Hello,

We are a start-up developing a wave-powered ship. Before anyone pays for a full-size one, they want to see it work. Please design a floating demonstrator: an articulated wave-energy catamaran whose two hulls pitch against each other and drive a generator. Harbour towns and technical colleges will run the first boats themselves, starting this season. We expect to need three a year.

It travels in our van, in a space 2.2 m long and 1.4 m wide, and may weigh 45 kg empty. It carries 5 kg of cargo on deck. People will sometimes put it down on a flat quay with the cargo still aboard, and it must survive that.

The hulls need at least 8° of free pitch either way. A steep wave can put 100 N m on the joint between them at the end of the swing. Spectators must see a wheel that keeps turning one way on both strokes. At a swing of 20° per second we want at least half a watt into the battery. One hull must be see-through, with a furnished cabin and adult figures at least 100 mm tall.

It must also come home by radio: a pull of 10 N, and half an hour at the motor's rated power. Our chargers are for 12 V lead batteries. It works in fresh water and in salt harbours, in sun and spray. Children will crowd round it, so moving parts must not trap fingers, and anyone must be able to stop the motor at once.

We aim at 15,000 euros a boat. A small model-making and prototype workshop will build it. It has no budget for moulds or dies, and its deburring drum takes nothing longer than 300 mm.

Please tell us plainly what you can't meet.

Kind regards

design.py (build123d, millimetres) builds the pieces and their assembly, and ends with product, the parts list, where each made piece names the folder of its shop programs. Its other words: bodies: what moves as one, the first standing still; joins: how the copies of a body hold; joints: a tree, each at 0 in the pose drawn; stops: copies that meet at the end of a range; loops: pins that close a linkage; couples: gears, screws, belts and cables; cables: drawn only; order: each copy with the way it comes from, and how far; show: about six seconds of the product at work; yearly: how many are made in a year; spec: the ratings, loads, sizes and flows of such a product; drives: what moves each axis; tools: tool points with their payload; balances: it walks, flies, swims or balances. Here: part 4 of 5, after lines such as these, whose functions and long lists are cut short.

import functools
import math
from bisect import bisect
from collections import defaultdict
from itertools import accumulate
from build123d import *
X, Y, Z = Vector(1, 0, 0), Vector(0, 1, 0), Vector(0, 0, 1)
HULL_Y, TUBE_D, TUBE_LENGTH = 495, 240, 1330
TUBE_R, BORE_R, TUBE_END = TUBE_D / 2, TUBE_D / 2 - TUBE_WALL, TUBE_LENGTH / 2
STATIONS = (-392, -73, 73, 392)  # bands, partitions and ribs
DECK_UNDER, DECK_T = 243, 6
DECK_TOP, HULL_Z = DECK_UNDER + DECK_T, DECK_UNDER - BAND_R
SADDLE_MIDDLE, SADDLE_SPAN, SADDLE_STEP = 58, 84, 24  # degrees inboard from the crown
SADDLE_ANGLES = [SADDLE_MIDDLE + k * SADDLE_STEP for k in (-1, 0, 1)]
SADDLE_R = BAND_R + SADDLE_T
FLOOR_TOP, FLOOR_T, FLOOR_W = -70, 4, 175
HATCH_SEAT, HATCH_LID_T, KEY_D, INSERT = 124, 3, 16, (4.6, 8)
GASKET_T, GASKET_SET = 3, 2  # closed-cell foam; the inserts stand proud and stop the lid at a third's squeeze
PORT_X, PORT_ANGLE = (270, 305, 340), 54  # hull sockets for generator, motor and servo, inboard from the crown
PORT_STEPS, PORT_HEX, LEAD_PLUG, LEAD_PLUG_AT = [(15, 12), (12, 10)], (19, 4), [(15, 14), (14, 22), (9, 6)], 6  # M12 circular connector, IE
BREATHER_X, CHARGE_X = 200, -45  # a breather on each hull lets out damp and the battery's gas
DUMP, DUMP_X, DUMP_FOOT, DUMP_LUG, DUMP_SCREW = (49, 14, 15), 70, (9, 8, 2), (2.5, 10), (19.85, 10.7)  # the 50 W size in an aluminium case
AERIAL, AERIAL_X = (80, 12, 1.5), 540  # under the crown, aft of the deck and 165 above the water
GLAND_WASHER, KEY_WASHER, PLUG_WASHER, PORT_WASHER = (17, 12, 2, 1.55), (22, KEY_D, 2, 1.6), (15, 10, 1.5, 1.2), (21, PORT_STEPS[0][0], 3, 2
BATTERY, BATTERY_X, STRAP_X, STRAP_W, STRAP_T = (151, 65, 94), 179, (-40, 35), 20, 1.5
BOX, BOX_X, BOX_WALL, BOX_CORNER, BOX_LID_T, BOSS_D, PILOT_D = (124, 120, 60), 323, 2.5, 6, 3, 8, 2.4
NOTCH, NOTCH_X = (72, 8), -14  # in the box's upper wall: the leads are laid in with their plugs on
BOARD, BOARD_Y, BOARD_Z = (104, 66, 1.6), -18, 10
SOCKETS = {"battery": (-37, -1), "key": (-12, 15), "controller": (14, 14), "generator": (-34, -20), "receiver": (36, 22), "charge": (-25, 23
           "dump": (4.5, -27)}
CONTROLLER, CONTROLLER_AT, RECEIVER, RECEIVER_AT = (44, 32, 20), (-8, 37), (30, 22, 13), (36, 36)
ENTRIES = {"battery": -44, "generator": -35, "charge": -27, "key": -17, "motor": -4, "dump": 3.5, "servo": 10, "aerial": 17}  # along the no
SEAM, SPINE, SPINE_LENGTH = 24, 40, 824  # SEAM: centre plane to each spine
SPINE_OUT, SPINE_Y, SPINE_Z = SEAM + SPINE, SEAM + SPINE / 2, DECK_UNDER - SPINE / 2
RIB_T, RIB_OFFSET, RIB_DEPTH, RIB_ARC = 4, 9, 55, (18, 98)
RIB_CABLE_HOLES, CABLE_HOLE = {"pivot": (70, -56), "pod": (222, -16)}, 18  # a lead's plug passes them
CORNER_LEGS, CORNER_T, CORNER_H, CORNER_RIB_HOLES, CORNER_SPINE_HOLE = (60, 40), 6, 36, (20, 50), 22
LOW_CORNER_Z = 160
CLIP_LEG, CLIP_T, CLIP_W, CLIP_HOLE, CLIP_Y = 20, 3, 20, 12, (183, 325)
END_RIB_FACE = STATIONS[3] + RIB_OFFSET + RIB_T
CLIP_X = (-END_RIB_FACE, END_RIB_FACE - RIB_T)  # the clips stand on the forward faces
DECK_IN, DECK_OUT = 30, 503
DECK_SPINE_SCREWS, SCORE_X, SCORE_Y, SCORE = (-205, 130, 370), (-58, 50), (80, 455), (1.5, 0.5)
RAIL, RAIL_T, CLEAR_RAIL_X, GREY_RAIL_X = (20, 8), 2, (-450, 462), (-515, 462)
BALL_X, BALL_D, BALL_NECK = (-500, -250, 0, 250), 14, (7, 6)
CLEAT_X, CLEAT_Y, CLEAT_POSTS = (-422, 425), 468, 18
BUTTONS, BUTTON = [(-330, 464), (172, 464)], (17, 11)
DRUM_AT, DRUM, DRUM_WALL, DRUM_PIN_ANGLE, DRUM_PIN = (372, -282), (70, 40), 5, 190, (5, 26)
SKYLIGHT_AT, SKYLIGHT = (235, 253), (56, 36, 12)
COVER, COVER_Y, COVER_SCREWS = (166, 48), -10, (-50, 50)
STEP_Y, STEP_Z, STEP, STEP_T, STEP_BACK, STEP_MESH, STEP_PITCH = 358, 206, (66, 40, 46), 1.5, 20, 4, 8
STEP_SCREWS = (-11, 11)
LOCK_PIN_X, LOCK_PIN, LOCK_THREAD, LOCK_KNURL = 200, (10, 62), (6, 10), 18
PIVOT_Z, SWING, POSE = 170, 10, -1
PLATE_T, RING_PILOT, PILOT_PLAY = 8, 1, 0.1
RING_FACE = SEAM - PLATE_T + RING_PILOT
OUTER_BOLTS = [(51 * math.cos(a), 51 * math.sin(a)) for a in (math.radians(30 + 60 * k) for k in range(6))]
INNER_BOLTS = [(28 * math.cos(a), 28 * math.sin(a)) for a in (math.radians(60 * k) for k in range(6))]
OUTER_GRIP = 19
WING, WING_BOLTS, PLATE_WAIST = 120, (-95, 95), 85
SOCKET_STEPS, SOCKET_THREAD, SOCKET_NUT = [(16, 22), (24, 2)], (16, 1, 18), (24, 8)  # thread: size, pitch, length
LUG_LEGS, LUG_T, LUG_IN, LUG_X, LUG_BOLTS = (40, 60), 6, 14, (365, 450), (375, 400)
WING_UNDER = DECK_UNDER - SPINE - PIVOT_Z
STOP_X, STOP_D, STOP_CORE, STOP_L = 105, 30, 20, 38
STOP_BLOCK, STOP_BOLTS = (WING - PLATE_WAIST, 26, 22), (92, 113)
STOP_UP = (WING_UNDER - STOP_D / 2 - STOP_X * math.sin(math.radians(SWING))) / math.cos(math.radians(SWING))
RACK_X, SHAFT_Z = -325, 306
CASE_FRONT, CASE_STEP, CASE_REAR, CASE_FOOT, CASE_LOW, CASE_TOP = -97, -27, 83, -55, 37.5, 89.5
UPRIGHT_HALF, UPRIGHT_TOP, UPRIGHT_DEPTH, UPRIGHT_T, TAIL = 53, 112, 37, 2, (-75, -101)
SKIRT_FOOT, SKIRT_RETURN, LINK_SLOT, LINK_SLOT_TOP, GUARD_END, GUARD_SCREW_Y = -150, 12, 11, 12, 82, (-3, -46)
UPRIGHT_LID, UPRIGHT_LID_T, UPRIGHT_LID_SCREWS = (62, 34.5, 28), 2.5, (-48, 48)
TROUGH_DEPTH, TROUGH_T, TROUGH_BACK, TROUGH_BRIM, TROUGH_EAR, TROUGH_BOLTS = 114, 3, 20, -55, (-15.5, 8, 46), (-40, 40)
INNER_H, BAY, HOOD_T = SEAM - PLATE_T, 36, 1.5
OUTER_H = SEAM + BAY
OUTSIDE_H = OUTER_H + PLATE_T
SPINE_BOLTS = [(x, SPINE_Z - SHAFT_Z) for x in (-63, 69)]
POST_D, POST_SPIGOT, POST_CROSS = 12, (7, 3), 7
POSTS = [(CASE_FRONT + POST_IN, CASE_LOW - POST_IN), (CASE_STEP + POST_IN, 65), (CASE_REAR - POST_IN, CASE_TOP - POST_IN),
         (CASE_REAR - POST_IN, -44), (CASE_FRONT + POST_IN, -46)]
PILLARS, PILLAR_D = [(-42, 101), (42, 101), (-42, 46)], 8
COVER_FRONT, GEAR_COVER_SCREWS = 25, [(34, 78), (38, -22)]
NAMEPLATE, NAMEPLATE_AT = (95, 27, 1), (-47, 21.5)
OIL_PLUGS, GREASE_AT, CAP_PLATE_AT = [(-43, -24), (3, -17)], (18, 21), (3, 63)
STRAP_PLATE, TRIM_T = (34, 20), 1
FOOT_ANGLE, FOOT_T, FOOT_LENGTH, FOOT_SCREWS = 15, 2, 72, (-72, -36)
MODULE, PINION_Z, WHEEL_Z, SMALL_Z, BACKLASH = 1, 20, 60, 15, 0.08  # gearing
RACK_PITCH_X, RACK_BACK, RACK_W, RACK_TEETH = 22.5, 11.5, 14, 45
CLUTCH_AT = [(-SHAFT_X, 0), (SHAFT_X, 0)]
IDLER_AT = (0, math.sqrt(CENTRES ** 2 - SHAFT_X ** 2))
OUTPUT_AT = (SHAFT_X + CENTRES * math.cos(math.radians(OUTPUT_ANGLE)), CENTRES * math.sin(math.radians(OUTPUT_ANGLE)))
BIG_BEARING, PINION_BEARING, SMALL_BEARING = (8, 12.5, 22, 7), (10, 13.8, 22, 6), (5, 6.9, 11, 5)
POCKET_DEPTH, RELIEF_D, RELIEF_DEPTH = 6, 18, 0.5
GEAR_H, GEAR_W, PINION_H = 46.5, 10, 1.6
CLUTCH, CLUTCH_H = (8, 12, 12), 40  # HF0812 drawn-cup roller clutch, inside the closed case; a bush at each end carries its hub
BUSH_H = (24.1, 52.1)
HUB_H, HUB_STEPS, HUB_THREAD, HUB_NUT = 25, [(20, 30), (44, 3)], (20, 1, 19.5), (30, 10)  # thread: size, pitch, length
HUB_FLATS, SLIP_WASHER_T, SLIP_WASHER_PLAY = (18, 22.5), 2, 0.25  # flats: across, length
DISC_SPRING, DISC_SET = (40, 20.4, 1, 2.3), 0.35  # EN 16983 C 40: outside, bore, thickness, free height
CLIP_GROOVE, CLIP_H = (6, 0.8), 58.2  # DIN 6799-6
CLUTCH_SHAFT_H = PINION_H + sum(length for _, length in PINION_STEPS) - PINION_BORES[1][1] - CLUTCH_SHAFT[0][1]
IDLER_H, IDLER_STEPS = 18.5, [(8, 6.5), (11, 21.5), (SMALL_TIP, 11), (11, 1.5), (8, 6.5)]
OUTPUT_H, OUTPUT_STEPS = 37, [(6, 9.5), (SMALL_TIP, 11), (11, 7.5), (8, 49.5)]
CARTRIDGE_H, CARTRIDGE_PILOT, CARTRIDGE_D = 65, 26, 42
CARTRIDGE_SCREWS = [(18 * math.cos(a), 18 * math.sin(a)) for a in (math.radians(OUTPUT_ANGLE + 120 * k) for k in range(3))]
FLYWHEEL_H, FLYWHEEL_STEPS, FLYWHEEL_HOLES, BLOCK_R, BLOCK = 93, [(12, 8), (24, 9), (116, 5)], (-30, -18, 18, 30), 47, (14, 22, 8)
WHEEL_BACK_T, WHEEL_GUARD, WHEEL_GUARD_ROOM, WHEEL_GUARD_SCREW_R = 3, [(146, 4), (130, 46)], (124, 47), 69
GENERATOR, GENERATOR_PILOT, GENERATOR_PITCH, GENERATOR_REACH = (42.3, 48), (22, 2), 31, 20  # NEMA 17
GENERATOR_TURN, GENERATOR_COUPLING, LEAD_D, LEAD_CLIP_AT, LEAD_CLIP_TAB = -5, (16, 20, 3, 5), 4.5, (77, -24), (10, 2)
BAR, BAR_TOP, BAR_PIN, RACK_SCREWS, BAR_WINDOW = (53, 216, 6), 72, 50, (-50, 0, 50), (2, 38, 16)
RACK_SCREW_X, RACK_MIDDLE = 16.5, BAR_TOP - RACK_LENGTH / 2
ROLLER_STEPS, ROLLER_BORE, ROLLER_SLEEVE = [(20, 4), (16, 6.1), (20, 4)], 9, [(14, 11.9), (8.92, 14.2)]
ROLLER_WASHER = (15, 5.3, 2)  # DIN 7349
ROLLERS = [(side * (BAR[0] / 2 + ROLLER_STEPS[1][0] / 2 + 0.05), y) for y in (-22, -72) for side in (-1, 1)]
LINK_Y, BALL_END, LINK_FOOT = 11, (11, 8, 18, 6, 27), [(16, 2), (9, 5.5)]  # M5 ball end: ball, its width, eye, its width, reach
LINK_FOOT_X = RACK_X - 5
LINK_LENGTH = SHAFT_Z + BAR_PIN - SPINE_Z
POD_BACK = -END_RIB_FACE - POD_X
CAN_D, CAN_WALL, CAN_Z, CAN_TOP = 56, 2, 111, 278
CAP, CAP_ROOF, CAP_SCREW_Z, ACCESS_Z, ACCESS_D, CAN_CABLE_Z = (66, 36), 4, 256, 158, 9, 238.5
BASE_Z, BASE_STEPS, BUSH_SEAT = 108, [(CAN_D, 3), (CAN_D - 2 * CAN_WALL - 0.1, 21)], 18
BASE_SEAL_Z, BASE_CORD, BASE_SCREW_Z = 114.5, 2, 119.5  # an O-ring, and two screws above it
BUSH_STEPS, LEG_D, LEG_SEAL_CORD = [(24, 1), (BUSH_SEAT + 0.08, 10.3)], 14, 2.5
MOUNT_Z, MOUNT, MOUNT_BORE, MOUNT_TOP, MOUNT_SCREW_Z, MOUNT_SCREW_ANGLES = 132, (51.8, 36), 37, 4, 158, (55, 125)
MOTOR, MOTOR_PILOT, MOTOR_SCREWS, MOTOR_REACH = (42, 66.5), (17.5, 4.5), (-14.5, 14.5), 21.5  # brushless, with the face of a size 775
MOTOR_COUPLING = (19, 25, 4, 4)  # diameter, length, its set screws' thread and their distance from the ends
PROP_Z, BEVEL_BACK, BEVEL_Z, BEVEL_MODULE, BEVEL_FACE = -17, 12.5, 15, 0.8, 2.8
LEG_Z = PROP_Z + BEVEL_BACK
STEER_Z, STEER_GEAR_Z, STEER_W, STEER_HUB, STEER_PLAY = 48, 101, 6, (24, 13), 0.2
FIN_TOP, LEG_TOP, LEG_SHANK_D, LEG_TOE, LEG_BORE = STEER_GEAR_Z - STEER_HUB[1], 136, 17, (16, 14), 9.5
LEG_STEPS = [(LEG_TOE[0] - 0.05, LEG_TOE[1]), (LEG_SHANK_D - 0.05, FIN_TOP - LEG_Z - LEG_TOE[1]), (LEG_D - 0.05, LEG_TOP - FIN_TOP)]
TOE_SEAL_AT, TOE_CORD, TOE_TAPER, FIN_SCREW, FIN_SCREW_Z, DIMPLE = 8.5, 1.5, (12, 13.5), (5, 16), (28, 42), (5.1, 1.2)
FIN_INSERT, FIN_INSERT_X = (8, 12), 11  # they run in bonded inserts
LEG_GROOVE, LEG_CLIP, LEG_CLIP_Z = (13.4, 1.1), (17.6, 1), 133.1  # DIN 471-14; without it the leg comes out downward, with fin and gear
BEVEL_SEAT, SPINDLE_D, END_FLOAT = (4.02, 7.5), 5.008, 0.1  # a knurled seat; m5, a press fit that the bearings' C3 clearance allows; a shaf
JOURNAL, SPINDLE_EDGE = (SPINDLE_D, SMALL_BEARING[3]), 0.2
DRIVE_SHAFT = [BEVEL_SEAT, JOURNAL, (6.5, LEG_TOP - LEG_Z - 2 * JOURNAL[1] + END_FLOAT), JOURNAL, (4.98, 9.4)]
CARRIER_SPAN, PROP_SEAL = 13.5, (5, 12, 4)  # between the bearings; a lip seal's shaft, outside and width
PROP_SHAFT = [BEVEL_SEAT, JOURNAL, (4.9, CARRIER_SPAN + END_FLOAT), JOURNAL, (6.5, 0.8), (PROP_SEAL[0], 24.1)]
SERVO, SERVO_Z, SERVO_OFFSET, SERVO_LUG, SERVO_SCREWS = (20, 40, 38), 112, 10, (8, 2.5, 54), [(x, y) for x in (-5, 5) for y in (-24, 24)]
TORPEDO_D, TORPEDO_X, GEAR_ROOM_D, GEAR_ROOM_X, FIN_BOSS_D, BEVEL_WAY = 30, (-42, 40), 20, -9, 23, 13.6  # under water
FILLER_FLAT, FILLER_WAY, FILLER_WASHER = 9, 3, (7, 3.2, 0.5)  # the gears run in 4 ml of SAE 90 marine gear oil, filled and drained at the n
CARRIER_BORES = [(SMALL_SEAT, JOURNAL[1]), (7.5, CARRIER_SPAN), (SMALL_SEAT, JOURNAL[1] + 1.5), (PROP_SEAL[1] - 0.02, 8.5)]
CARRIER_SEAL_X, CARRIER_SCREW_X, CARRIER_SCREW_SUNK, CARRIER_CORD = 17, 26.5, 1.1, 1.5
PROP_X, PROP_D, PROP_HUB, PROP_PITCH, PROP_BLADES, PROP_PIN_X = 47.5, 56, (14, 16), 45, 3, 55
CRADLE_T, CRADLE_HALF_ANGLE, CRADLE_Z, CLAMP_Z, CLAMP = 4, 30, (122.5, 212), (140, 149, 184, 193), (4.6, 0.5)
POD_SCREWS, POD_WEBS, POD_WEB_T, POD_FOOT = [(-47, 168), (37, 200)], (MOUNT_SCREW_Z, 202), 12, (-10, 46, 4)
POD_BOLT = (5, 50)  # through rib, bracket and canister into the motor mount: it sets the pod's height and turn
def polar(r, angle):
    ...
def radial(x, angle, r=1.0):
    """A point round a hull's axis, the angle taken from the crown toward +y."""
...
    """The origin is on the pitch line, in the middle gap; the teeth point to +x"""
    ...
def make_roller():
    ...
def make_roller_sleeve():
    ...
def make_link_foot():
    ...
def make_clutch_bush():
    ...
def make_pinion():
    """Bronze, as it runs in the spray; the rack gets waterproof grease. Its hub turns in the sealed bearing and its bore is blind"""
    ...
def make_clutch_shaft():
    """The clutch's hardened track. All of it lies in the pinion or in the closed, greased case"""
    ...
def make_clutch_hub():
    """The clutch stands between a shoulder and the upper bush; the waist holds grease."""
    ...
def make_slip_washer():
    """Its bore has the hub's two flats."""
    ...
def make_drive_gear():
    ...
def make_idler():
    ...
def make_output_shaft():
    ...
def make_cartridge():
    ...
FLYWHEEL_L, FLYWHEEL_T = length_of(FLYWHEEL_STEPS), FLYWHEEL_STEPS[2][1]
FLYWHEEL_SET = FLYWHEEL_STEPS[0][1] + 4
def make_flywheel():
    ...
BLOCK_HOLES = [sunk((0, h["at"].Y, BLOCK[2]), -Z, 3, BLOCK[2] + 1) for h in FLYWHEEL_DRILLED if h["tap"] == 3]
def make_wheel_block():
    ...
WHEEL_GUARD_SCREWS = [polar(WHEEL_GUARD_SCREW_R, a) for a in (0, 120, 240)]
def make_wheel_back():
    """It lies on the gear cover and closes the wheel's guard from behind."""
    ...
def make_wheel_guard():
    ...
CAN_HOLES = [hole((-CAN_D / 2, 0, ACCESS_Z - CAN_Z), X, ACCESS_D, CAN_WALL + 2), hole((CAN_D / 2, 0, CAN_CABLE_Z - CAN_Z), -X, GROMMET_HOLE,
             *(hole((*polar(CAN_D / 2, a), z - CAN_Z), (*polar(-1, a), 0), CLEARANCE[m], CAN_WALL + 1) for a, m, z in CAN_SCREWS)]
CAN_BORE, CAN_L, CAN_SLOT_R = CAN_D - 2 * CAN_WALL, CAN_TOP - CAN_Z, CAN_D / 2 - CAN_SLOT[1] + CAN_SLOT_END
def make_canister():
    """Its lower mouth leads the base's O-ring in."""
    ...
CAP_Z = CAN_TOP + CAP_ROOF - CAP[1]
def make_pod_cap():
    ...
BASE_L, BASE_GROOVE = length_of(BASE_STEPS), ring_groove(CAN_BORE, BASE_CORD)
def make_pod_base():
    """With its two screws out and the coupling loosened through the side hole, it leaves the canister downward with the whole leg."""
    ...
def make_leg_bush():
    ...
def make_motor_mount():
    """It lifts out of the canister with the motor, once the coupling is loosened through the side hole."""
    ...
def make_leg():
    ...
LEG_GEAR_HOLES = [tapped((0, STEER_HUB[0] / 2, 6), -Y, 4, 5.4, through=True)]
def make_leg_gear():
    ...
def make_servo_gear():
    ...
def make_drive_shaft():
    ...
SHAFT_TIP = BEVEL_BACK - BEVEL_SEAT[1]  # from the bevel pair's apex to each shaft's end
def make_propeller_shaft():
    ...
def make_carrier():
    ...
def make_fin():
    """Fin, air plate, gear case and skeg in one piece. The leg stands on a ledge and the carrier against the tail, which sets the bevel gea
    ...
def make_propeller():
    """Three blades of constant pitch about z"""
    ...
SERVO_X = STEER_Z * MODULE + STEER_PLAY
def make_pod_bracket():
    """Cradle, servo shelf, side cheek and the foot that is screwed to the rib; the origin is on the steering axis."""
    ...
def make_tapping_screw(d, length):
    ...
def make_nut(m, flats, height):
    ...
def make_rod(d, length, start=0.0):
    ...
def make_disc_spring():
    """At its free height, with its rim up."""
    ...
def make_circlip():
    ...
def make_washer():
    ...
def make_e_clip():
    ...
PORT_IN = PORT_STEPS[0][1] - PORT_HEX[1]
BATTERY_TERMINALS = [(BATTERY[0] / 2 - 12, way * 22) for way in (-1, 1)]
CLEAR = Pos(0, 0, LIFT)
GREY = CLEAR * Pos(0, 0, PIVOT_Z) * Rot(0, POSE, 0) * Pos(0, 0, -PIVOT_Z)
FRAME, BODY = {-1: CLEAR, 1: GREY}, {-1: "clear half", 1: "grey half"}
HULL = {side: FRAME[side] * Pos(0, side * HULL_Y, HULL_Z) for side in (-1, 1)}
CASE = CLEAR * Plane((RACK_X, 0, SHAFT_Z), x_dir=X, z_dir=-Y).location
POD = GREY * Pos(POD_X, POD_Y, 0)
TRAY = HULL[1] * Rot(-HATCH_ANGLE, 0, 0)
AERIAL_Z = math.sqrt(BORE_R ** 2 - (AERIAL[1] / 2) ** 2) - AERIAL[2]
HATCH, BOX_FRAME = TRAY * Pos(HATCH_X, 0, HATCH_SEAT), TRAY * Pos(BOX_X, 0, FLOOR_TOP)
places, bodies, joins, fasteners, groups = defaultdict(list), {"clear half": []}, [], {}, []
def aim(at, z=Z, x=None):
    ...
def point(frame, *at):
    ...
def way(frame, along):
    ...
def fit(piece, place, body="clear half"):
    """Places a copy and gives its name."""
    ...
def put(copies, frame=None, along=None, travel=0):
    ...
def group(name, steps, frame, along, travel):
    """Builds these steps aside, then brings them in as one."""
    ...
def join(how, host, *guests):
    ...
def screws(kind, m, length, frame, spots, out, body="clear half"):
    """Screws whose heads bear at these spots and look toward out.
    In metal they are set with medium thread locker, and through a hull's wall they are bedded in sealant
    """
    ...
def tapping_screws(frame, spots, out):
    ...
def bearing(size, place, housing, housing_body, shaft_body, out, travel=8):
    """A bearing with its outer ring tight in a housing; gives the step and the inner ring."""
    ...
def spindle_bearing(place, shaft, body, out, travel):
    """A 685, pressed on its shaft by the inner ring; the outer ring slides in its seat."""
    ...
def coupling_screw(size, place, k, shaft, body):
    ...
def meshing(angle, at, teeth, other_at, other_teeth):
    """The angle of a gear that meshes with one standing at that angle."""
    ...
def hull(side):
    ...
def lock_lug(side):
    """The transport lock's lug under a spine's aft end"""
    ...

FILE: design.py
def half_frame(side):
    """Both frames are the same, turned end for end: drawn for the clear side."""
    body, at = BODY[side], FRAME[side] * Rot(0, 0, 180 * (side > 0))
    axis, steps, corners = at * Pos(0, -HULL_Y, HULL_Z), [], []
    for x in STATIONS:
        out = math.copysign(1, x)
        inner, outer = x + out * RIB_OFFSET, x + out * (RIB_OFFSET + RIB_T)
        piece = "Centre rib" if x in STATIONS[1:3] else "Pod rib" if side > 0 < x else "End rib"
        plate = fit(piece, at * aim((max(inner, outer), -SPINE_OUT, DECK_UNDER), -X, -Y), body)
        saddle = fit("Saddle", axis * Pos(x, 0, 0) * Rot(-SADDLE_MIDDLE, 0, 0) * Rot(0, 0, 180 * (x < 0)), body)
        join("weld", saddle, plate)  # TIG fillet
        steps += group("rib", [put(saddle), put(plate, at, radial(0, SADDLE_MIDDLE), 20)], at, radial(0, SADDLE_MIDDLE), 40)
        corners.append((inner, outer, out))
        holes = [RIB_CABLE_HOLES["pod"]] * (side > 0 and x > STATIONS[0]) + [RIB_CABLE_HOLES["pivot"]] * (x == STATIONS[1])
        for y, z in holes:
            grommet = fit("Rib grommet", at * aim((outer, -SPINE_OUT - y, DECK_UNDER + z), out * X), body)
            steps.append(put(grommet, at, out * X, 10))
            join("snap", plate, grommet)
    steps += [screws("Cap", 5, 25, axis, [radial(x, a, SADDLE_R) for x in STATIONS], radial(0, a), body) for a in SADDLE_ANGLES]

    nut = lambda m, spot, face: fit(f"Slot nut M{m}", at * aim(spot, face, X), body)
    inboard = [(6, x) for x in (*WING_BOLTS, *(RACK_X + x for x, _ in SPINE_BOLTS))] if side < 0 else [*((6, x) for x in STOP_BOLTS_X), (5, -LINK_FOOT_X)]
    on_top = [(5, -side * x) for x in DECK_SPINE_SCREWS] + [(6, LOCK_PIN_X)] * (side < 0)
    nuts = [nut(6, (inner - out * CORNER_SPINE_HOLE, -SPINE_OUT, SPINE_Z), -Y) for inner, _, out in corners]
    nuts += [nut(m, (x, -SEAM, SPINE_Z), Y) for m, x in inboard] + [nut(m, (x, -SPINE_Y, DECK_UNDER), Z) for m, x in on_top]
    nuts += [nut(6, (RACK_X + x, -SPINE_Y, DECK_UNDER - SPINE), -Z) for x in TROUGH_BOLTS * (side < 0)]
    lug_nuts = [nut(6, (-side * x, -SPINE_Y, DECK_UNDER - SPINE), -Z) for x in LUG_BOLTS]
    steps += group("spine", [put(fit("Spine", at * Pos(0, -SPINE_Y, SPINE_Z), body)), put(nuts, at, X, SPINE_LENGTH)], at, Y, 50)

    def brackets(corners, y, z, length):
        for inner, outer, out in corners:
            yield put(fit("Corner bracket", at * aim((inner, -y, z), -out * Z, -Y), body), at, (-out, -2, 0), 30)
            yield screws("Button", 5, 10, at, [(outer, -y - k, z) for k in CORNER_RIB_HOLES], out * X, body)
        yield screws("Cap", 6, length, at, [(inner - out * CORNER_SPINE_HOLE, -y - CORNER_T, z) for inner, _, out in corners], -Y, body)

    steps += brackets(corners, SPINE_OUT, SPINE_Z, 16)
    steps.append(put(fit("Outer race plate" if side < 0 else "Inner race plate", at * aim((0, -SEAM, PIVOT_Z), Y, -X), body), at, Y, 20))
    if side < 0:
        steps.append(screws("Button", 6, 18, at, [(x, PLATE_T - SEAM, SPINE_Z) for x in WING_BOLTS], Y, body))
    else:
        blocks = [fit("Stop block", at * aim((k * STOP_BLOCK_X, PLATE_T - SEAM, PIVOT_Z + WING_UNDER), Y, -X), body) for k in (1, -1)]
        steps += [put(blocks, at, Y, 20), screws("Button", 6, 40, at, [(x, PLATE_T - SEAM + STOP_BLOCK[2], SPINE_Z) for x in STOP_BOLTS_X], Y, body)]
    steps += [*brackets(corners[1:3], SEAM, LOW_CORNER_Z, 12), put(lug_nuts, FRAME[side], X, 50), *lock_lug(side)]
    at, spots = FRAME[side], [(x, side * y) for x in CLIP_X for y in CLIP_Y]
    return steps + [put([fit("Deck clip", at * aim((x, y, DECK_UNDER), -Y, -X), body) for x, y in spots], at, -X, 20),
                    screws("Button", 4, 8, at, [(x - CLIP_T, y, DECK_UNDER - CLIP_HOLE) for x, y in spots], -X, body)]


def half_deck(side):
    body, at, name = BODY[side], FRAME[side], "Clear" if side < 0 else "Grey"
    panel = fit(f"{name} deck", at * Pos(0, 0, DECK_UNDER), body)
    cleats = [fit("Cleat", at * Pos(x, side * CLEAT_Y, DECK_TOP), body) for x in CLEAT_X]
    nuts = [fit("Nut M3", at * Pos(x + k * CLEAT_POSTS / 2, side * CLEAT_Y, DECK_UNDER - 2.4), body) for x in CLEAT_X for k in (-1, 1)]
    bonded = [fit("Deck button", at * Pos(x, side * y, DECK_TOP), body) for x, y in BUTTONS[side > 0:]]
    bonded += [fit("Skylight", at * Pos(*SKYLIGHT_AT, DECK_TOP), body)] if side > 0 else [
        fit("Deck drum", at * Pos(*DRUM_AT, DECK_TOP)), fit("Drum pin", at * Pos(*DRUM_PIN_AT, DECK_UNDER)), fit("Man", at * Pos(212, -74, DECK_TOP) * Rot(0, 0, -125))]
    join("glue", panel, *bonded)
    steps = group("deck", [put(panel), put(cleats + bonded, at, Z, 15), put(nuts, at, -Z, 8)], at, Z, 30)
    steps += [screws("Button", 4, 10, at, [(x - CLIP_HOLE, side * y, DECK_TOP) for x in CLIP_X for y in CLIP_Y], Z, body),
              screws("Button", 5, 16, at, [(x, side * SPINE_Y, DECK_TOP) for x in DECK_SPINE_SCREWS], Z, body)]
    rail_top = DECK_TOP + RAIL_T
    rail = fit(f"{name} rail", at * aim((0, side * (DECK_OUT + RAIL_T), rail_top), side * X, -side * Y), body)
    if side > 0:
        knobs = [fit("Ball knob", at * Pos(x, HULL_Y, rail_top), body) for x in BALL_X]
        steps += group("rail", [put(rail), put(knobs, at, Z, 10), screws("Button", 3, 8, at, [(x, HULL_Y, DECK_TOP) for x in BALL_X], -Z, body)], at, Z, 20)
    else:
        steps.append(put(rail, at, Z, 20))
    return steps + [screws("Button", 4, 25, at, [(x, side * HULL_Y, rail_top) for x in STATIONS], Z, body)]


def pivot():
    """Slewing ring and stops on the clear half"""
    ring, plate = aim((0, 0, PIVOT_Z), Y, -X), SEAM - PLATE_T
    races = [fit("Slewing ring outer", CLEAR * ring), fit("Slewing ring inner", GREY * ring, "grey half")]
    steps = [put(races, CLEAR, Y, 20), screws("Cap", 6, 25, CLEAR * ring, [(*at, OUTER_GRIP - RING_FACE) for at in OUTER_BOLTS], Z)]
    for x in (-STOP_X, STOP_X):
        post, rubber = (fit(piece, CLEAR * aim((x, -plate, PIVOT_Z + STOP_UP), Y)) for piece in ("Stop post", "Stop sleeve"))
        join("glue", post, rubber)
        steps += group("stop", [put(post), put(rubber, CLEAR, -Y, 40)], CLEAR, Y, 20)
    return steps + [screws("Cap", 8, 25, CLEAR, [(x, -SEAM, PIVOT_Z + STOP_UP) for x in (-STOP_X, STOP_X)], -Y)]


LINK_LOW_Y = SEAM - length_of(LINK_FOOT) - BALL_END[1] / 2
LINK_LOW = (CASE.inverse() * GREY * Pos(LINK_FOOT_X, LINK_LOW_Y, SPINE_Z)).position
LINK_TOP = Vector(0, LINK_LOW.Y + math.sqrt(LINK_LENGTH ** 2 - LINK_LOW.X ** 2 - (LINK_LOW_Y - LINK_Y) ** 2), -LINK_Y)
STROKE = LINK_TOP.Y - BAR_PIN
PINION_TURN = 360 / (math.pi * MODULE * PINION_Z)  # degrees for each mm of the rack
SHAFT_BODIES, GEAR_BODIES = ["fore pinion", "aft pinion", "idler"], ["fore gear", "aft gear"]


def slip_hub(axis, body):
    """A drive gear on its hub, with the one-way clutch inside. All is greased, then the nut is set to the slip torque and fixed with thread locker"""
    washer_h = GEAR_H - SLIP_WASHER_T
    spring_h = washer_h - DISC_SPRING[3] + DISC_SET
    stack = [("Clutch hub", HUB_H), ("One way clutch", CLUTCH_H), ("Clutch bush", BUSH_H[0]), ("Clutch bush", BUSH_H[1]),
             ("Drive gear", GEAR_H), ("Slip washer", washer_h), ("Disc spring", spring_h), ("Hub nut", spring_h - HUB_NUT[1])]
    hub, clutch, low, high, *clamped = (fit(piece, axis * Pos(0, 0, h), body) for piece, h in stack)
    join("press", hub, clutch, low, high)
    steps = [put(hub), put(clutch, CASE, Z, 20), put(low, CASE, -Z, 8), put(high, CASE, Z, 8), *(put(copy, CASE, -Z, 32) for copy in clamped)]
    return group("slip hub", steps, CASE, Z, 42)


def gear_case():
    """The converter's shafts and gears between their plates."""
    inner, outer = fit("Inner plate", CASE * Pos(0, 0, INNER_H)), fit("Outer plate", CASE * Pos(0, 0, OUTER_H))
    steps, lid = [put(inner)], [put(outer)]
    idler_angle = meshing(0, CLUTCH_AT[0], WHEEL_Z, IDLER_AT, SMALL_Z)
    aft_angle = meshing(idler_angle, IDLER_AT, SMALL_Z, CLUTCH_AT[1], WHEEL_Z)
    output = CASE * Pos(*OUTPUT_AT)

    face = output * Pos(0, 0, INNER_H) * Rot(0, 0, GENERATOR_TURN)
    stator, rotor = fit("Generator stator", face), fit("Generator rotor", face, "flywheel")
    coupling = output * Pos(0, 0, SEAM + 1.5)
    steps += [put([stator, rotor], CASE, -Z, 25), screws("Cap", 3, 12, CASE, [(*at, SEAM) for at in GENERATOR_SCREWS], Z),
              put(fit("Generator coupling", coupling, "flywheel"), CASE, Z, 15), coupling_screw(GENERATOR_COUPLING, coupling, 0, 5, "flywheel")]
    turn = (RACK_MIDDLE + STROKE) * PINION_TURN
    for k, (at, body, angle) in enumerate(zip(SHAFT_SEATS, SHAFT_BODIES, (turn, 180 - turn, idler_angle))):
        axis = CASE * Pos(*at) * Rot(0, 0, angle)
        near, near_ring = bearing(608 if body == "idler" else 6900, axis * Pos(0, 0, SEAM - POCKET_DEPTH), inner, "clear half", body, Z)
        far, far_ring = bearing(608, axis * Pos(0, 0, OUTER_H + POCKET_DEPTH - BIG_BEARING[3]), outer, "clear half", body, -Z)
        lid.append(far)
        if body == "idler":
            steps += [near, put(shaft := fit("Idler", axis * Pos(0, 0, IDLER_H), body), CASE, Z, 45)]
            join("press", shaft, near_ring)
        else:
            pinion, shaft = fit("Pinion", axis * Pos(0, 0, PINION_H), body), fit("Clutch shaft", axis * Pos(0, 0, CLUTCH_SHAFT_H), body)
            clip = fit("E clip", CASE * Pos(*at, CLIP_H), body)
            join("press", pinion, shaft, near_ring)
            join("snap", shaft, clip)
            steps += [near, *group("pinion", [put(pinion), put(shaft, CASE, Z, 20)], CASE, -Z, 52),
                      *slip_hub(CASE * Pos(*at) * Rot(0, 0, k * aft_angle), GEAR_BODIES[k]), put(clip, CASE, -X, 12)]
        join("press", shaft, far_ring)  # all journals are h6, a push fit with retaining compound
    posts = [fit("Post", CASE * aim((*at, SEAM), Z, facing)) for at, facing in zip(POSTS, POST_FACING)]
    steps += [put(posts, CASE, Z, 10), screws("Sunk", 4, 12, CASE, [(*at, INNER_H) for at in POSTS], -Z)]

    cartridge = fit("Cartridge", output * Pos(0, 0, CARTRIDGE_H))
    shaft = fit("Output shaft", output * Pos(0, 0, OUTPUT_H) * Rot(0, 0, meshing(aft_angle, CLUTCH_AT[1], WHEEL_Z, OUTPUT_AT, SMALL_Z)), "flywheel")
    near, near_ring = bearing(608, output * Pos(0, 0, CARTRIDGE_H), cartridge, "clear half", "flywheel", Z, 52)
    far, far_ring = bearing(608, output * Pos(0, 0, FLYWHEEL_H - BIG_BEARING[3]), cartridge, "clear half", "flywheel", Z, 30)
    seal = fit("Wheel seal", output * Pos(0, 0, FLYWHEEL_H + 2))
    join("press", cartridge, seal)
    join("press", shaft, near_ring, far_ring)  # h6 journal, a push fit with retaining compound
    # The shaft takes its first bearing on the bench, and a sleeve presses that into the cartridge by the outer ring.
    # The second is pressed on by both rings, with the shaft's end on the anvil.
    lid += [put(cartridge, CASE, Z, 10), screws("Sunk", 3, 16, output, [(*at, OUTER_H) for at in CARTRIDGE_SCREWS], -Z),
            *group("wheel shaft", [put(shaft), near], CASE, -Z, 60), far, put(seal, CASE, Z, 22)]
    return steps + group("outer plate", lid, CASE, Z, 35) + [
        screws("Sunk", 4, 12, CASE, [(*at, OUTSIDE_H) for at in POSTS], Z), coupling_screw(GENERATOR_COUPLING, coupling, 1, OUTPUT_STEPS[0][0], "flywheel")]


def hoods():
    middle = CASE * Pos(0, 0, SEAM + BAY / 2)
    steps = [put(fit("Low hood", middle), CASE, -X, 185), put(fit("High hood", middle), CASE, Y, 150)]
    for k, (at, facing) in enumerate(zip(HOOD_SCREWS, POST_FACING)):
        if k < 2:
            at = at + facing * TRIM_T
            steps.append(put(fit("Strap plate", middle * aim(at, -facing, Z)), CASE, facing + Y * k, 10))
        steps.append(screws("Button", 3, 10, middle, [at + Z * h for h in (-POST_CROSS, POST_CROSS)], facing))
    return steps


def case_trim():
    """All that sits on the outer plate, the flywheel and its guard last."""
    face, wheel = CASE * Pos(0, 0, OUTSIDE_H), CASE * Pos(*OUTPUT_AT, FLYWHEEL_H)
    back = CASE * Pos(*OUTPUT_AT, OUTSIDE_H + PLATE_T)
    trim = [fit("Gear cover", face), fit("Nameplate", face * Pos(*NAMEPLATE_AT)), fit("Cap plate", face * Pos(*CAP_PLATE_AT)),
            fit("Foot angle", face * aim((CASE_FRONT, CASE_FOOT - FOOT_T, FOOT_T), X, -Z)), fit("Grease cup", face * Pos(*GREASE_AT))]
    join("glue", "Outer plate-1", "Nameplate-1")
    return [put(trim, CASE, Z, 40),
            screws("Button", 4, 8, face, [*((*at, 0) for at in OIL_PLUGS), (*CAP_PLATE_AT, TRIM_T)], Z),
            screws("Button", 3, 8, face, [(x, FOOT_SCREW_Y, FOOT_T) for x in FOOT_SCREWS], Z),
            put(fit("Wheel back", back), CASE, Z, 40),
            screws("Button", 4, 16, face, [(*at, PLATE_T + WHEEL_BACK_T) for at in GEAR_COVER_SCREWS], Z),
            put(fit("Flywheel", wheel, "flywheel"), CASE, Z, 25), screws("Set", 4, 6, wheel, [(0, BIG_BEARING[0] / 2 + 6, FLYWHEEL_SET)], Y, "flywheel"),
            put(fit("Wheel block", wheel * Pos(BLOCK_R, 0, FLYWHEEL_L), "flywheel"), CASE, Z, 10),
            screws("Sunk", 3, 12, wheel, [(BLOCK_R, h["at"].Y, FLYWHEEL_L + BLOCK[2]) for h in BLOCK_HOLES], Z, "flywheel"),
            put(fit("Wheel guard", back * Pos(0, 0, WHEEL_BACK_T)), CASE, Z, 50),
            screws("Button", 3, 8, back, [(*at, WHEEL_BACK_T + WHEEL_GUARD[0][1]) for at in WHEEL_GUARD_SCREWS], Z)]


def rack_side():
    """Rack bar and rollers"""
    bar, sleeve_end = CASE * Pos(0, STROKE, 0), INNER_H - length_of(ROLLER_SLEEVE)
    racks = [fit("Rack", bar * Pos(k * RACK_PITCH_X, RACK_MIDDLE, RACK_W / 2) * Rot(0, 0, 90 - 90 * k), "rack bar") for k in (-1, 1)]
    steps = group("rack bar", [put(fit("Rack bar", bar, "rack bar")), put(racks, CASE, Z, 10),
                               screws("Sunk", 3, 16, bar, [h["at"] for h in BAR_HOLES if h["sink"]], -Z, "rack bar")], CASE, -Z, 20)
    for k, at in enumerate(ROLLERS):
        roller = fit("Roller", CASE * Pos(*at, -(BAR[2] + length_of(ROLLER_STEPS)) / 2), f"roller {k + 1}")
        steps += group("roller", [put(fit("Roller sleeve", CASE * aim((*at, INNER_H), -Z))), put(roller, CASE, -Z, 14)], CASE, X * at[0], 6)
    return steps + [put([fit("Roller washer", CASE * aim((*at, sleeve_end), -Z)) for at in ROLLERS], CASE, -Z, 5),
                    screws("Button", 5, 35, CASE, [(*at, sleeve_end - ROLLER_WASHER[2]) for at in ROLLERS], -Z)]


def link():
    """The link, hung on the grey spine"""
    down, reach, nut_h = (LINK_LOW - LINK_TOP).normalized(), BALL_END[4], 2.5
    across = down.cross(Z).cross(down)
    rod = CASE * aim(LINK_TOP, -down, across)
    steps = [put(fit("Link rod", rod * Pos(0, 0, (100 - LINK_LENGTH) / 2), "link"))]
    for at, along, z, body in ((LINK_TOP, down, -reach - nut_h, "rack bar"), (LINK_LOW, -down, reach - LINK_LENGTH, "grey half")):
        eye, ball = CASE * aim(at, across, along), CASE * Pos(at)
        steps += [put(fit("Thin nut M5", rod * Pos(0, 0, z), "link"), CASE, -along, 16),
                  put([fit("Ball end eye", eye, "link"), fit("Ball end ball", ball, body)], CASE, -along, 14)]
    return [put(fit("Link foot", GREY * aim((LINK_FOOT_X, SEAM, SPINE_Z), -Y), "grey half"), GREY, -Y, 10), *group("link", steps, GREY, -Y, 10),
            screws("Button", 5, 25, GREY, [(LINK_FOOT_X, LINK_LOW_Y - BALL_END[1] / 2, SPINE_Z)], -Y, "grey half")]


MOTOR_COUPLING_AT = POD * aim((0, 0, ACCESS_Z + MOTOR_COUPLING[3] - MOTOR_COUPLING[1]), Z, -X)


def gear_leg():
    """The pod's base with leg, fin and gear case: all that comes out of the canister downward"""
    body, leg_body = "grey half", "leg"
    base = fit("Pod base", POD * Pos(0, 0, BASE_Z), body)
    bushes = [fit("Leg bush", POD * aim((0, 0, z), up), body) for z, up in ((BASE_Z - BUSH_STEPS[0][1], Z), (MOUNT_Z + BUSH_STEPS[0][1], -Z))]
    ring = fit("Leg O ring", POD * Pos(0, 0, BASE_Z + BASE_L / 2), body)
    join("press", base, *bushes)
    steps = [put(base), put(bushes[0], POD, -Z, 12), put(ring, POD, Z, 15), put(bushes[1], POD, Z, 12),
             {"put": [fit("Base O ring", POD * Pos(0, 0, BASE_SEAL_Z), body)], "in_place": "opened"}]

    leg, apex = fit("Leg", POD * Pos(0, 0, LEG_Z), leg_body), POD * Pos(0, 0, PROP_Z)
    shaft, bevel = fit("Drive shaft", apex * Pos(0, 0, SHAFT_TIP), "drive shaft"), fit("Bevel gear", apex, "drive shaft")
    spindle = [put(shaft), spindle_bearing(POD * Pos(0, 0, LEG_Z), shaft, "drive shaft", -Z, 15), put(bevel, POD, -Z, 10)]
    top = spindle_bearing(POD * Pos(0, 0, LEG_TOP - JOURNAL[1] + END_FLOAT), shaft, "drive shaft", Z, 16)
    fin, gear = fit("Fin", POD, leg_body), fit("Leg gear", POD * Pos(0, 0, FIN_TOP), leg_body)
    clip, toe_ring = fit("Leg circlip", POD * Pos(0, 0, LEG_CLIP_Z), leg_body), fit("Fin O ring", POD * Pos(0, 0, LEG_Z + TOE_SEAL_AT), leg_body)
    join("press", shaft, bevel)
    join("snap", leg, clip)
    join("glue", fin, *(inserts := [fit("Fin insert", POD * aim((FIN_INSERT_X, 0, z), X), leg_body) for z in FIN_SCREW_Z]))
    head = LEG_STEPS[1][0] / 2 - DIMPLE[1] - 0.6 * (DIMPLE[0] / 2 - 0.38 * FIN_SCREW[0]) + FIN_SCREW[1]
    steps += group("leg", [put(leg), *group("spindle", spindle, POD, -Z, length_of(DRIVE_SHAFT)), top, {"put": [toe_ring], "in_place": "opened"},
                           *group("fin", [put(fin), put(inserts, POD, X, 30)], POD, -Z, FIN_TOP - PROP_Z),
                           screws("Set", *FIN_SCREW, POD, [(head, 0, z) for z in FIN_SCREW_Z], X, leg_body), put(gear, POD, Z, 60),
                           screws("Set", 4, 5, POD, [(0, LEG_STEPS[-1][0] / 2 + 5, FIN_TOP + LEG_GEAR_HOLES[0]["at"].Z)], Y, leg_body)], POD, -Z, 45)
    steps += [put(clip, POD, Z, 15), put(fit("Motor coupling", MOTOR_COUPLING_AT, "drive shaft"), POD, Z, 12),
              coupling_screw(MOTOR_COUPLING, MOTOR_COUPLING_AT, 0, DRIVE_SHAFT[-1][0], "drive shaft")]

    axis = apex * aim((0, 0, 0), X, -Z)
    across = axis * Rot(0, 0, 90)
    carrier = fit("Carrier", across * Pos(0, 0, BEVEL_BACK), leg_body)
    shaft, bevel = fit("Propeller shaft", across * Pos(0, 0, SHAFT_TIP), "propeller"), fit("Bevel gear", axis, "propeller")
    near = spindle_bearing(axis * Pos(0, 0, BEVEL_BACK), shaft, "propeller", -Z, 15)
    far = spindle_bearing(axis * Pos(0, 0, SHAFT_TIP + length_of(PROP_SHAFT[:3])), shaft, "propeller", -Z, 33)
    seals = [fit("Shaft seal", axis * Pos(0, 0, BEVEL_BACK + length_of(CARRIER_BORES[:3]) + k * (PROP_SEAL[2] + 0.2)), leg_body) for k in (0, 1)]
    ring = fit("Carrier O ring", axis * Pos(0, 0, CARRIER_SEAL_X), leg_body)
    propeller, pin = fit("Propeller", across * Pos(0, 0, PROP_X), "propeller"), fit("Propeller pin", across * aim((-PROP_HUB[0] / 2, 0, PROP_PIN_X), X), "propeller")
    join("press", shaft, bevel, pin)
    join("press", carrier, *seals)
    steps += group("carrier", [put(carrier), *group("spindle", [put(shaft), far], POD, X, 45), near, put(bevel, POD, -X, 10),
                               *(put(seal, POD, X, 28) for seal in seals), {"put": [ring], "in_place": "opened"},
                               put(propeller, POD, X, 20), put(pin, across, X, 16)], POD, X, 40)
    steps += [screws("Sunk", 3, 6, apex, [(CARRIER_SCREW_X, k * (TORPEDO_D / 2 - CARRIER_SCREW_SUNK), 0)], k * Y, leg_body) for k in (-1, 1)]

    filler = apex * aim((TORPEDO_X[0], 0, 0), -X)
    join("glue", fin, insert := fit("Thread insert", filler * Pos(0, 0, -INSERT[1]), leg_body))
    return steps + [put(insert, filler, Z, 10), put(fit("Filler washer", filler, leg_body), filler, Z, 5),
                    screws("Button", 3, 8, filler, [(0, 0, FILLER_WASHER[2])], Z, leg_body)]


def pod():
    body, servo = "grey half", POD * Pos(SERVO_X, 0, SERVO_Z)
    bracket = fit("Pod bracket", POD, body)
    in_mesh = Rot(0, 0, meshing(0, (0, 0), STEER_Z, (SERVO_X, 0), STEER_Z))
    unit = [fit("Servo case", servo, body), fit("Servo output", servo * in_mesh, "servo horn")]
    steps = group("pod bracket", [put(bracket), put(unit, POD, -Z, 35),
                                  tapping_screws(servo, [(x, y + SERVO_OFFSET, SERVO_LUG[0]) for x, y in SERVO_SCREWS], -Z)], POD, -X, 40)
    steps.append(screws("Button", 4, 8, POD, [(POD_BACK - POD_FOOT[2], *at) for at in POD_SCREWS], -X, body))
    can, cap = fit("Canister", POD * Pos(0, 0, CAN_Z), body), fit("Pod cap", POD * Pos(0, 0, CAP_Z), body)
    plug, grommet = (fit(piece, POD * aim(h["at"] + Z * CAN_Z, -h["along"]), body) for piece, h in zip(("Access plug", "Pod grommet"), CAN_HOLES))
    join("snap", can, plug, grommet)
    face = POD * aim((0, 0, MOUNT_Z + MOUNT[1]), -Z, Y)
    motor = [put(fit("Motor mount", POD * Pos(0, 0, MOUNT_Z), body)), put([fit("Motor stator", face, body), fit("Motor rotor", face, "drive shaft")], POD, Z, 25),
             screws("Cap", 4, 8, face, [(x, 0, MOUNT_TOP) for x in MOTOR_SCREWS], Z, body)]
    can_screws = lambda z: [screws("Button", 3, 8, POD, [(*polar(CAN_D / 2, a), z)], (*polar(1, a), 0), body) for a in MOUNT_SCREW_ANGLES]
    inside = [put(can), *group("motor", motor, POD, Z, CAN_L), *can_screws(MOUNT_SCREW_Z), *group("lower unit", gear_leg(), POD, -Z, 55),
              *can_screws(BASE_SCREW_Z), coupling_screw(MOTOR_COUPLING, MOTOR_COUPLING_AT, 1, 5, "drive shaft"),
              put(plug, POD, -X, 6), put(grommet, POD, X, 6), put(cap, POD, Z, 35),
              screws("Set", 4, 5, POD, [(0, CAN_D / 2 + 5, CAP_SCREW_Z)], Y, body)]
    clamps = [fit("Band clamp", POD * Pos(0, 0, z), body) for z in CLAMP_Z]
    for clamp in clamps:
        join("clamp", clamp, can, bracket)
    gear = fit("Servo gear", POD * Pos(SERVO_X, 0, STEER_GEAR_Z) * in_mesh, "servo horn")
    return steps + group("pod", inside, POD, -X, 60) + [
        screws("Cap", *POD_BOLT, POD, [(POD_BACK + RIB_T, 0, MOUNT_SCREW_Z)], X, body),
        {"put": clamps, "in_place": "tied"}, {"put": [gear], "path": [[7 * v for v in way(POD, -Z)], [40 * v for v in way(POD, X)]]},
        screws("Button", 3, 8, POD, [(SERVO_X, 0, STEER_GEAR_Z)], -Z, "servo horn")]

def whole_boat():
    tread = CLEAR * aim((-END_RIB_FACE, -STEP_Y, STEP_Z), -Y, X)
    steps = hull(-1) + half_frame(-1) + [put(fit("Step", tread), CLEAR, (-1, 1, 0), 30),
                                         screws("Button", 4, 6, tread, [(-STEP_T, STEP_SCREW_Z - STEP_Z, z) for z in STEP_SCREWS], -X)]
    steps += pivot() + half_deck(-1) + group("converter", gear_case() + hoods() + case_trim() + rack_side(), CLEAR, Z, 60)
    steps.append(screws("Button", 6, 18, CASE, [(*at, INNER_H) for at in SPINE_BOLTS], -Z))
    steps += group("grey half", hull(1) + half_frame(1) + half_deck(1) + pod() + link(), CLEAR, Y, 60)
    back, toe = INNER_H - UPRIGHT_DEPTH, INNER_H - UPRIGHT_T
    return steps + [
        screws("Cap", 6, 20, GREY, [(x, SEAM, PIVOT_Z + z) for x, z in INNER_BOLTS], Y, "grey half"),
        put(fit("Washer M5", CASE * Pos(0, LINK_TOP.Y, -BAR[2] - 1), "rack bar"), CASE, Y, 20),
        screws("Button", 5, 16, CASE, [LINK_TOP - Z * BALL_END[1] / 2], -Z, "rack bar"),
        put([fit("Pillar", CASE * Pos(*at, back + UPRIGHT_T)) for at in PILLARS], CASE, -Z, 10),
        put(fit("Upright", CASE * Pos(0, 0, back)), CASE, Y, UPRIGHT_TOP - SKIRT_FOOT),
        screws("Button", 4, 45, CASE, [(*at, back) for at in PILLARS], -Z),
        {"put": [fit("Seam guard", CASE * Pos(0, 0, back))], "path": [[90 * v for v in way(CASE, X)], [100 * v for v in way(CASE, Y)]]},
        screws("Button", 4, 8, CASE, [(*at, toe) for at in GUARD_SCREWS], -Z),
        put(fit("Lead clip", CASE * aim((*LEAD_CLIP_AT, toe), -Z, X)), CASE, -Z, 10),
        screws("Button", 4, 10, CASE, [(*LEAD_CLIP_SCREW, toe - LEAD_CLIP_TAB[1])], -Z),
        put(fit("Upright lid", CLEAR * Pos(RACK_X, 0, SHAFT_Z + UPRIGHT_TOP)), CLEAR, Z, 35),
        screws("Button", 3, 8, CLEAR, [(RACK_X + x, PLATE_T / 2 - SEAM, SHAFT_Z + UPRIGHT_TOP + UPRIGHT_LID_T) for x in UPRIGHT_LID_SCREWS], Z),
        put(fit("Bar trough", CLEAR * Pos(RACK_X, 0, DECK_UNDER - SPINE)), CLEAR, -Z, 100),
        screws("Cap", 6, 16, CLEAR, [(RACK_X + x, -SPINE_Y, DECK_UNDER - SPINE - LUG_T) for x in TROUGH_BOLTS], -Z),
        put([fit("Seam cover", CLEAR * Pos(0, COVER_Y, DECK_TOP)), fit("Lock pin", CLEAR * Pos(LOCK_PIN_X, -SPINE_Y, DECK_UNDER))], CLEAR, Z, 20),
        screws("Button", 3, 12, CLEAR, [(x, PLATE_T / 2 - SEAM, DECK_TOP + DECK_T) for x in COVER_SCREWS], Z)]


order = whole_boat()


def cable(d, finish, *legs):
    """Each leg is a body, its frame and its stops: a point, or a point and a direction."""
    through = [[body, point(frame, stop[0]), way(frame, stop[1])] if len(stop) == 2 else [body, point(frame, stop)] for body, frame, stops in legs for stop in stops]
    return {"d": d, "finish": f"{finish} rubber", "through": through}


def into_plug(k):
    """An outer lead ends in its plug."""
    x, tail, inward = PORT_X[k], TUBE_R + PORT_WASHER[3] + LEAD_PLUG_AT + length_of(LEAD_PLUG), radial(0, 180 - PORT_ANGLE)
    return "grey half", HULL[1], [((x - 6, -178, 108), (0.4, 1, 0)), (radial(x, -PORT_ANGLE, tail), inward)]


def from_socket(k):
    """An inner lead starts at the back of its socket."""
    x, inward = PORT_X[k], radial(0, 180 - PORT_ANGLE)
    return "grey half", HULL[1], [(radial(x, -PORT_ANGLE, TUBE_R + PORT_WASHER[3] - PORT_IN), inward), (radial(x, -43, 93), (0, 1, 0.4))]


def from_lid(x, z):
    """A lead from the hatch lid, with a bight that lets the lid be laid aside."""
    return "grey half", HATCH, [((x, 0, z), -Z), ((x - 45, -22, -58), -X), ((x - 70, -52, -72), -Y), ((x - 20, -82, -92), X)]


def into_box(entry, end, aside=0.0):
    """In through the notch under the lid, and down to a socket."""
    x, wall, z = ENTRIES[entry] + aside, -BOX[1] / 2, BOX[2] - NOTCH[1] / 2
    return "grey half", BOX_FRAME, [((x, wall - 8, z), Y), ((x, wall + 4, z), (0, 1, -0.25)), ((end[0] + aside, end[1], end[2] + 12), -Z), ((end[0] + aside, *end[1:]), -Z)]


def under_deck(aside):
    """Aft from the pod, through the three ribs."""
    y, z = SPINE_OUT + RIB_CABLE_HOLES["pod"][0] + aside, DECK_UNDER + RIB_CABLE_HOLES["pod"][1]
    return "grey half", GREY, [((x, y, z), X) for x in (-END_RIB_FACE - 2, -END_RIB_FACE + 20, -100, 100, 230)]


def harness():
    top, grey = BOARD_Z + BOARD[2], "grey half"
    socket = {name: (x, y + BOARD_Y, top) for name, (x, y) in SOCKETS.items()}
    controller, receiver = Vector(*CONTROLLER_AT, BOX_WALL + CONTROLLER[2] + 3), Vector(*RECEIVER_AT, BOX_WALL + RECEIVER[2] + 3)
    rib_y, rib_z, rib_x = SPINE_OUT + RIB_CABLE_HOLES["pivot"][0], DECK_UNDER + RIB_CABLE_HOLES["pivot"][1], STATIONS[2] + RIB_OFFSET + RIB_T / 2
    lead, clip = (OUTPUT_AT[0] + GENERATOR[0] / 2, OUTPUT_AT[1] - 2, INNER_H - GENERATOR[1] / 2), (*LEAD_CLIP_AT, INNER_H - UPRIGHT_T - LEAD_D / 2 - 1)
    panel, lug = GASKET_SET + HATCH_LID_T + KEY_WASHER[3], DUMP[0] / 2 + DUMP_LUG[1] - 2
    return [
        cable(LEAD_D, "black", ("clear half", CASE, [(lead, (1, -0.5, 0)), ((clip[0] + 6, 8, 0), (-0.2, -1, 0.6)), (clip, -Y), ((clip[0], -90, -4), -Y)]),
              ("clear half", CLEAR, [((-235, -30, 180), (1, -2, 0)), ((-rib_x - 30, -rib_y, rib_z), X), ((-rib_x + 10, -rib_y, rib_z), X), ((0, -60, PIVOT_Z), Y), ((0, -SEAM, PIVOT_Z), Y)]),
              (grey, GREY, [((0, SEAM, PIVOT_Z), Y), ((0, 60, PIVOT_Z), Y), ((rib_x - 10, rib_y, rib_z), X), ((rib_x + 20, rib_y, rib_z), X), ((PORT_X[0] - 30, 265, 215), (0.6, 1, 0.1))]),
              into_plug(0)),
        cable(6, "black", (grey, POD, [((MOTOR_PILOT[0] / 2, 0, CAN_CABLE_Z), X), ((CAN_D / 2 - 6, 0, CAN_CABLE_Z), X), ((CAN_D / 2 + 6, 0, CAN_CABLE_Z), X)]),
              under_deck(-2), into_plug(1)),
        cable(3, "grey", (grey, POD, [((SERVO_X, 24, SERVO_Z + SERVO[2]), Z), ((SERVO_X - 6, 24, 205), Z), ((SERVO_X - 1, 10, 225), (1, -1, 0.3))]),
              under_deck(3.5), into_plug(2)),
        cable(LEAD_D, "black", from_socket(0), into_box("generator", socket["generator"])),
        cable(5, "black", from_socket(1), into_box("motor", tuple(controller))),
        cable(3, "grey", from_socket(2), into_box("servo", tuple(receiver))),
        *(cable(2.8, colour, (grey, TRAY, [((BATTERY_X + x, y, FLOOR_TOP + BATTERY[2] + 5), Z), ((BATTERY_X + x + 14, -62, 32 + 2 * aside), (0.3, -1, -0.6))]),
                into_box("battery", socket["battery"], aside))
          for (x, y), colour, aside in zip(BATTERY_TERMINALS, ("black", "red"), (-1.5, 1.5))),
        cable(5.5, "red", from_lid(0, panel - 28), into_box("key", socket["key"])),
        cable(4, "red", from_lid(CHARGE_X, panel - 20), into_box("charge", socket["charge"])),
        *(cable(1.8, "white", from_lid(DUMP_X + k * lug, GASKET_SET - (DUMP[2] + DUMP_LUG[0]) / 2), into_box("dump", socket["dump"], k)) for k in (-1, 1)),
        cable(1.8, "grey", (grey, HULL[1], [((AERIAL_X - AERIAL[0] / 2, 0, AERIAL_Z + AERIAL[2] / 2), -X), ((STATIONS[3], -25, 76), -X)]),
              into_box("aerial", tuple(receiver + Y * 3))),
        cable(4, "red", (grey, BOX_FRAME, [(socket["controller"], Z), ((6, 16, 48), (-0.4, 1, 0)), (controller + X * 6, -Z)])),
        cable(2.5, "grey", (grey, BOX_FRAME, [(socket["receiver"], Z), ((39, 20, 38), Y), (receiver + X * 6, -Z)])),
        cable(2.5, "grey", (grey, BOX_FRAME, [(receiver - X * 6, Z), ((10, 44, 50), -X), (controller - X * 6 + Y * 2, (0, -0.5, -1))])),
    ]


def copies(shape, piece):
    return [place * shape for place in places[piece]]


if __name__ == "__main__":
    assembly = Compound(children=[
        *copies(make_clear_tube(), "Clear tube"),  # Clear tube
        *copies(make_grey_tube(), "Grey tube"),  # Grey tube
        *copies(make_drain_socket(), "Drain socket"),  # Drain socket
        *copies(make_end_band(), "End band"),  # End band
        *copies(make_frame_band(), "Frame band"),  # Frame band
        *copies(make_frame_band(), "Hull strap"),  # Hull strap
        *copies(make_bow_top(), "Bow top"),  # Bow top
        *copies(make_bow_bottom(), "Bow bottom"),  # Bow bottom
        *copies(make_bow_screen(), "Bow screen"),  # Bow screen
        *copies(make_bow_screen(), "Bow dark screen"),  # Bow dark screen
        *copies(make_stern_top(), "Stern top"),  # Stern top
        *copies(make_stern_bottom(), "Stern bottom"),  # Stern bottom
        *copies(make_stern_screen(), "Stern screen"),  # Stern screen
        *copies(make_stern_screen(), "Stern dark screen"),  # Stern dark screen
        *copies(make_bow_fairlead(), "Bow fairlead"),  # Bow fairlead
        *copies(make_stern_stud(), "Stern stud"),  # Stern stud
        *copies(make_bulkhead(), "Bulkhead"),  # Bulkhead
        *copies(make_door_bulkhead(), "Door bulkhead"),  # Door bulkhead
        *copies(make_door_pane(), "Door pane"),  # Door pane
        *copies(make_partition(), "Partition"),  # Partition
        *copies(make_hull_frame(), "Hull frame"),  # Hull frame
        *copies(make_door(), "Door"),  # Door
        *copies(make_door_knob(), "Door knob"),  # Door knob
        *copies(make_end_floor(), "End floor"),  # End floor
        *copies(make_cabin_floor(), "Galley floor"),  # Galley floor
        *copies(make_cabin_floor(), "Cabin floor"),  # Cabin floor
        *copies(make_middle_floor(), "Middle floor"),  # Middle floor
        *copies(make_battery_tray(), "Battery tray"),  # Battery tray
        *copies(make_battery_shelf(), "Battery shelf"),  # Battery shelf
        *copies(make_galley(), "Galley"),  # Galley
        *copies(make_cupboard_door(), "Cupboard door"),  # Cupboard door
        *copies(make_table(), "Table"),  # Table
        *copies(make_chair(), "Chair"),  # Chair
        *copies(make_locker(), "Locker"),  # Locker
        *copies(make_floor_block(), "Floor block"),  # Floor block
        *copies(make_man(), "Man"),  # Man
        *copies(make_man(), "Captain"),  # Captain
        *copies(make_woman(), "Woman"),  # Woman
        *copies(make_girl(), "Girl"),  # Girl
        *copies(make_child(), "Child"),  # Child
        *copies(make_dolphin(), "Dolphin"),  # Dolphin
        *copies(make_hatch_frame(), "Hatch frame"),  # Hatch frame
        *copies(make_hatch_gasket(), "Hatch gasket"),  # Hatch gasket
        *copies(make_hatch_lid(), "Hatch lid"),  # Hatch lid
        *copies(make_box(), "Box"),  # Box
        *copies(make_box_lid(), "Box lid"),  # Box lid
        *copies(make_power_board(), "Power board"),  # Power board
        *copies(make_spine(), "Spine"),  # Spine
        *copies(make_end_rib(), "End rib"),  # End rib
        *copies(make_pod_rib(), "Pod rib"),  # Pod rib
        *copies(make_centre_rib(), "Centre rib"),  # Centre rib
        *copies(make_saddle(), "Saddle"),  # Saddle
        *copies(make_corner_bracket(), "Corner bracket"),  # Corner bracket
        *copies(make_deck_clip(), "Deck clip"),  # Deck clip
        *copies(make_clear_deck(), "Clear deck"),  # Clear deck
        *copies(make_grey_deck(), "Grey deck"),  # Grey deck
        *copies(make_clear_rail(), "Clear rail"),  # Clear rail
        *copies(make_grey_rail(), "Grey rail"),  # Grey rail
        *copies(make_ball_knob(), "Ball knob"),  # Ball knob
        *copies(make_deck_button(), "Deck button"),  # Deck button
        *copies(make_deck_drum(), "Deck drum"),  # Deck drum
        *copies(make_skylight(), "Skylight"),  # Skylight
        *copies(make_seam_cover(), "Seam cover"),  # Seam cover
        *copies(make_step(), "Step"),  # Step
        *copies(make_lock_pin(), "Lock pin"),  # Lock pin
        *copies(make_outer_race_plate(), "Outer race plate"),  # Outer race plate
        *copies(make_inner_race_plate(), "Inner race plate"),  # Inner race plate
        *copies(make_stop_post(), "Stop post"),  # Stop post
        *copies(make_stop_sleeve(), "Stop sleeve"),  # Stop sleeve
        *copies(make_stop_block(), "Stop block"),  # Stop block
        *copies(make_pin_lug(), "Pin lug"),  # Pin lug
        *copies(make_socket_lug(), "Socket lug"),  # Socket lug
        *copies(make_lock_socket(), "Lock socket"),  # Lock socket
        *copies(make_inner_plate(), "Inner plate"),  # Inner plate
        *copies(make_outer_plate(), "Outer plate"),  # Outer plate
        *copies(make_post(), "Post"),  # Post
        *copies(make_low_hood(), "Low hood"),  # Low hood
        *copies(make_high_hood(), "High hood"),  # High hood
        *copies(make_upright(), "Upright"),  # Upright
        *copies(make_seam_guard(), "Seam guard"),  # Seam guard
        *copies(make_upright_lid(), "Upright lid"),  # Upright lid
        *copies(make_bar_trough(), "Bar trough"),  # Bar trough
        *copies(make_gear_cover(), "Gear cover"),  # Gear cover
        *copies(make_nameplate(), "Nameplate"),  # Nameplate
        *copies(make_cap_plate(), "Cap plate"),  # Cap plate
        *copies(make_strap_plate(), "Strap plate"),  # Strap plate
        *copies(make_foot_angle(), "Foot angle"),  # Foot angle
        *copies(make_pillar(), "Pillar"),  # Pillar
        *copies(make_rack_bar(), "Rack bar"),  # Rack bar
        *copies(make_rack(), "Rack"),  # Rack
        *copies(make_roller(), "Roller"),  # Roller
        *copies(make_roller_sleeve(), "Roller sleeve"),  # Roller sleeve
        *copies(make_link_foot(), "Link foot"),  # Link foot
        *copies(make_clutch_bush(), "Clutch bush"),  # Clutch bush
        *copies(make_pinion(), "Pinion"),  # Pinion
        *copies(make_clutch_shaft(), "Clutch shaft"),  # Clutch shaft
        *copies(make_clutch_hub(), "Clutch hub"),  # Clutch hub
        *copies(make_slip_washer(), "Slip washer"),  # Slip washer
        *copies(make_drive_gear(), "Drive gear"),  # Drive gear
        *copies(make_idler(), "Idler"),  # Idler
        *copies(make_output_shaft(), "Output shaft"),  # Output shaft
        *copies(make_cartridge(), "Cartridge"),  # Cartridge
        *copies(make_flywheel(), "Flywheel"),  # Flywheel
        *copies(make_wheel_block(), "Wheel block"),  # Wheel block
        *copies(make_wheel_back(), "Wheel back"),  # Wheel back
        *copies(make_wheel_guard(), "Wheel guard"),  # Wheel guard
        *copies(make_canister(), "Canister"),  # Canister
        *copies(make_pod_cap(), "Pod cap"),  # Pod cap
        *copies(make_pod_base(), "Pod base"),  # Pod base
        *copies(make_leg_bush(), "Leg bush"),  # Leg bush
        *copies(make_motor_mount(), "Motor mount"),  # Motor mount
        *copies(make_leg(), "Leg"),  # Leg
        *copies(make_leg_gear(), "Leg gear"),  # Leg gear
        *copies(make_servo_gear(), "Servo gear"),  # Servo gear
        *copies(make_drive_shaft(), "Drive shaft"),  # Drive shaft
        *copies(make_propeller_shaft(), "Propeller shaft"),  # Propeller shaft
        *copies(make_carrier(), "Carrier"),  # Carrier
        *copies(make_fin(), "Fin"),  # Fin
        *copies(make_propeller(), "Propeller"),  # Propeller
        *copies(make_pod_bracket(), "Pod bracket"),  # Pod bracket
        *copies(make_tapping_screw(2.9, 9.5), "Tapping screw"),  # Tapping screw
        *copies(make_nut(3, 5.5, 2.4), "Nut M3"),  # Nut M3
        *copies(make_nut(5, 8, 2.5), "Thin nut M5"),  # Thin nut M5
        *copies(make_washer(), "Washer M5"),  # Washer M5
        *copies(make_e_clip(), "E clip"),  # E clip
        *copies(make_rod(5, 100, -100), "Link rod"),  # Link rod
        *copies(make_disc_spring(), "Disc spring"),  # Disc spring
        *copies(make_nut(HUB_THREAD[0], *HUB_NUT), "Hub nut"),  # Hub nut
        *copies(make_nut(SOCKET_THREAD[0], *SOCKET_NUT), "Socket nut"),  # Socket nut
        *copies(plain_tube(*FILLER_WASHER), "Filler washer"),  # Filler washer
        *copies(plain_tube(*ROLLER_WASHER), "Roller washer"),  # Roller washer
        *copies(make_circlip(), "Leg circlip"),  # Leg circlip
        *copies(make_rod(2, 14), "Propeller pin"),  # Propeller pin
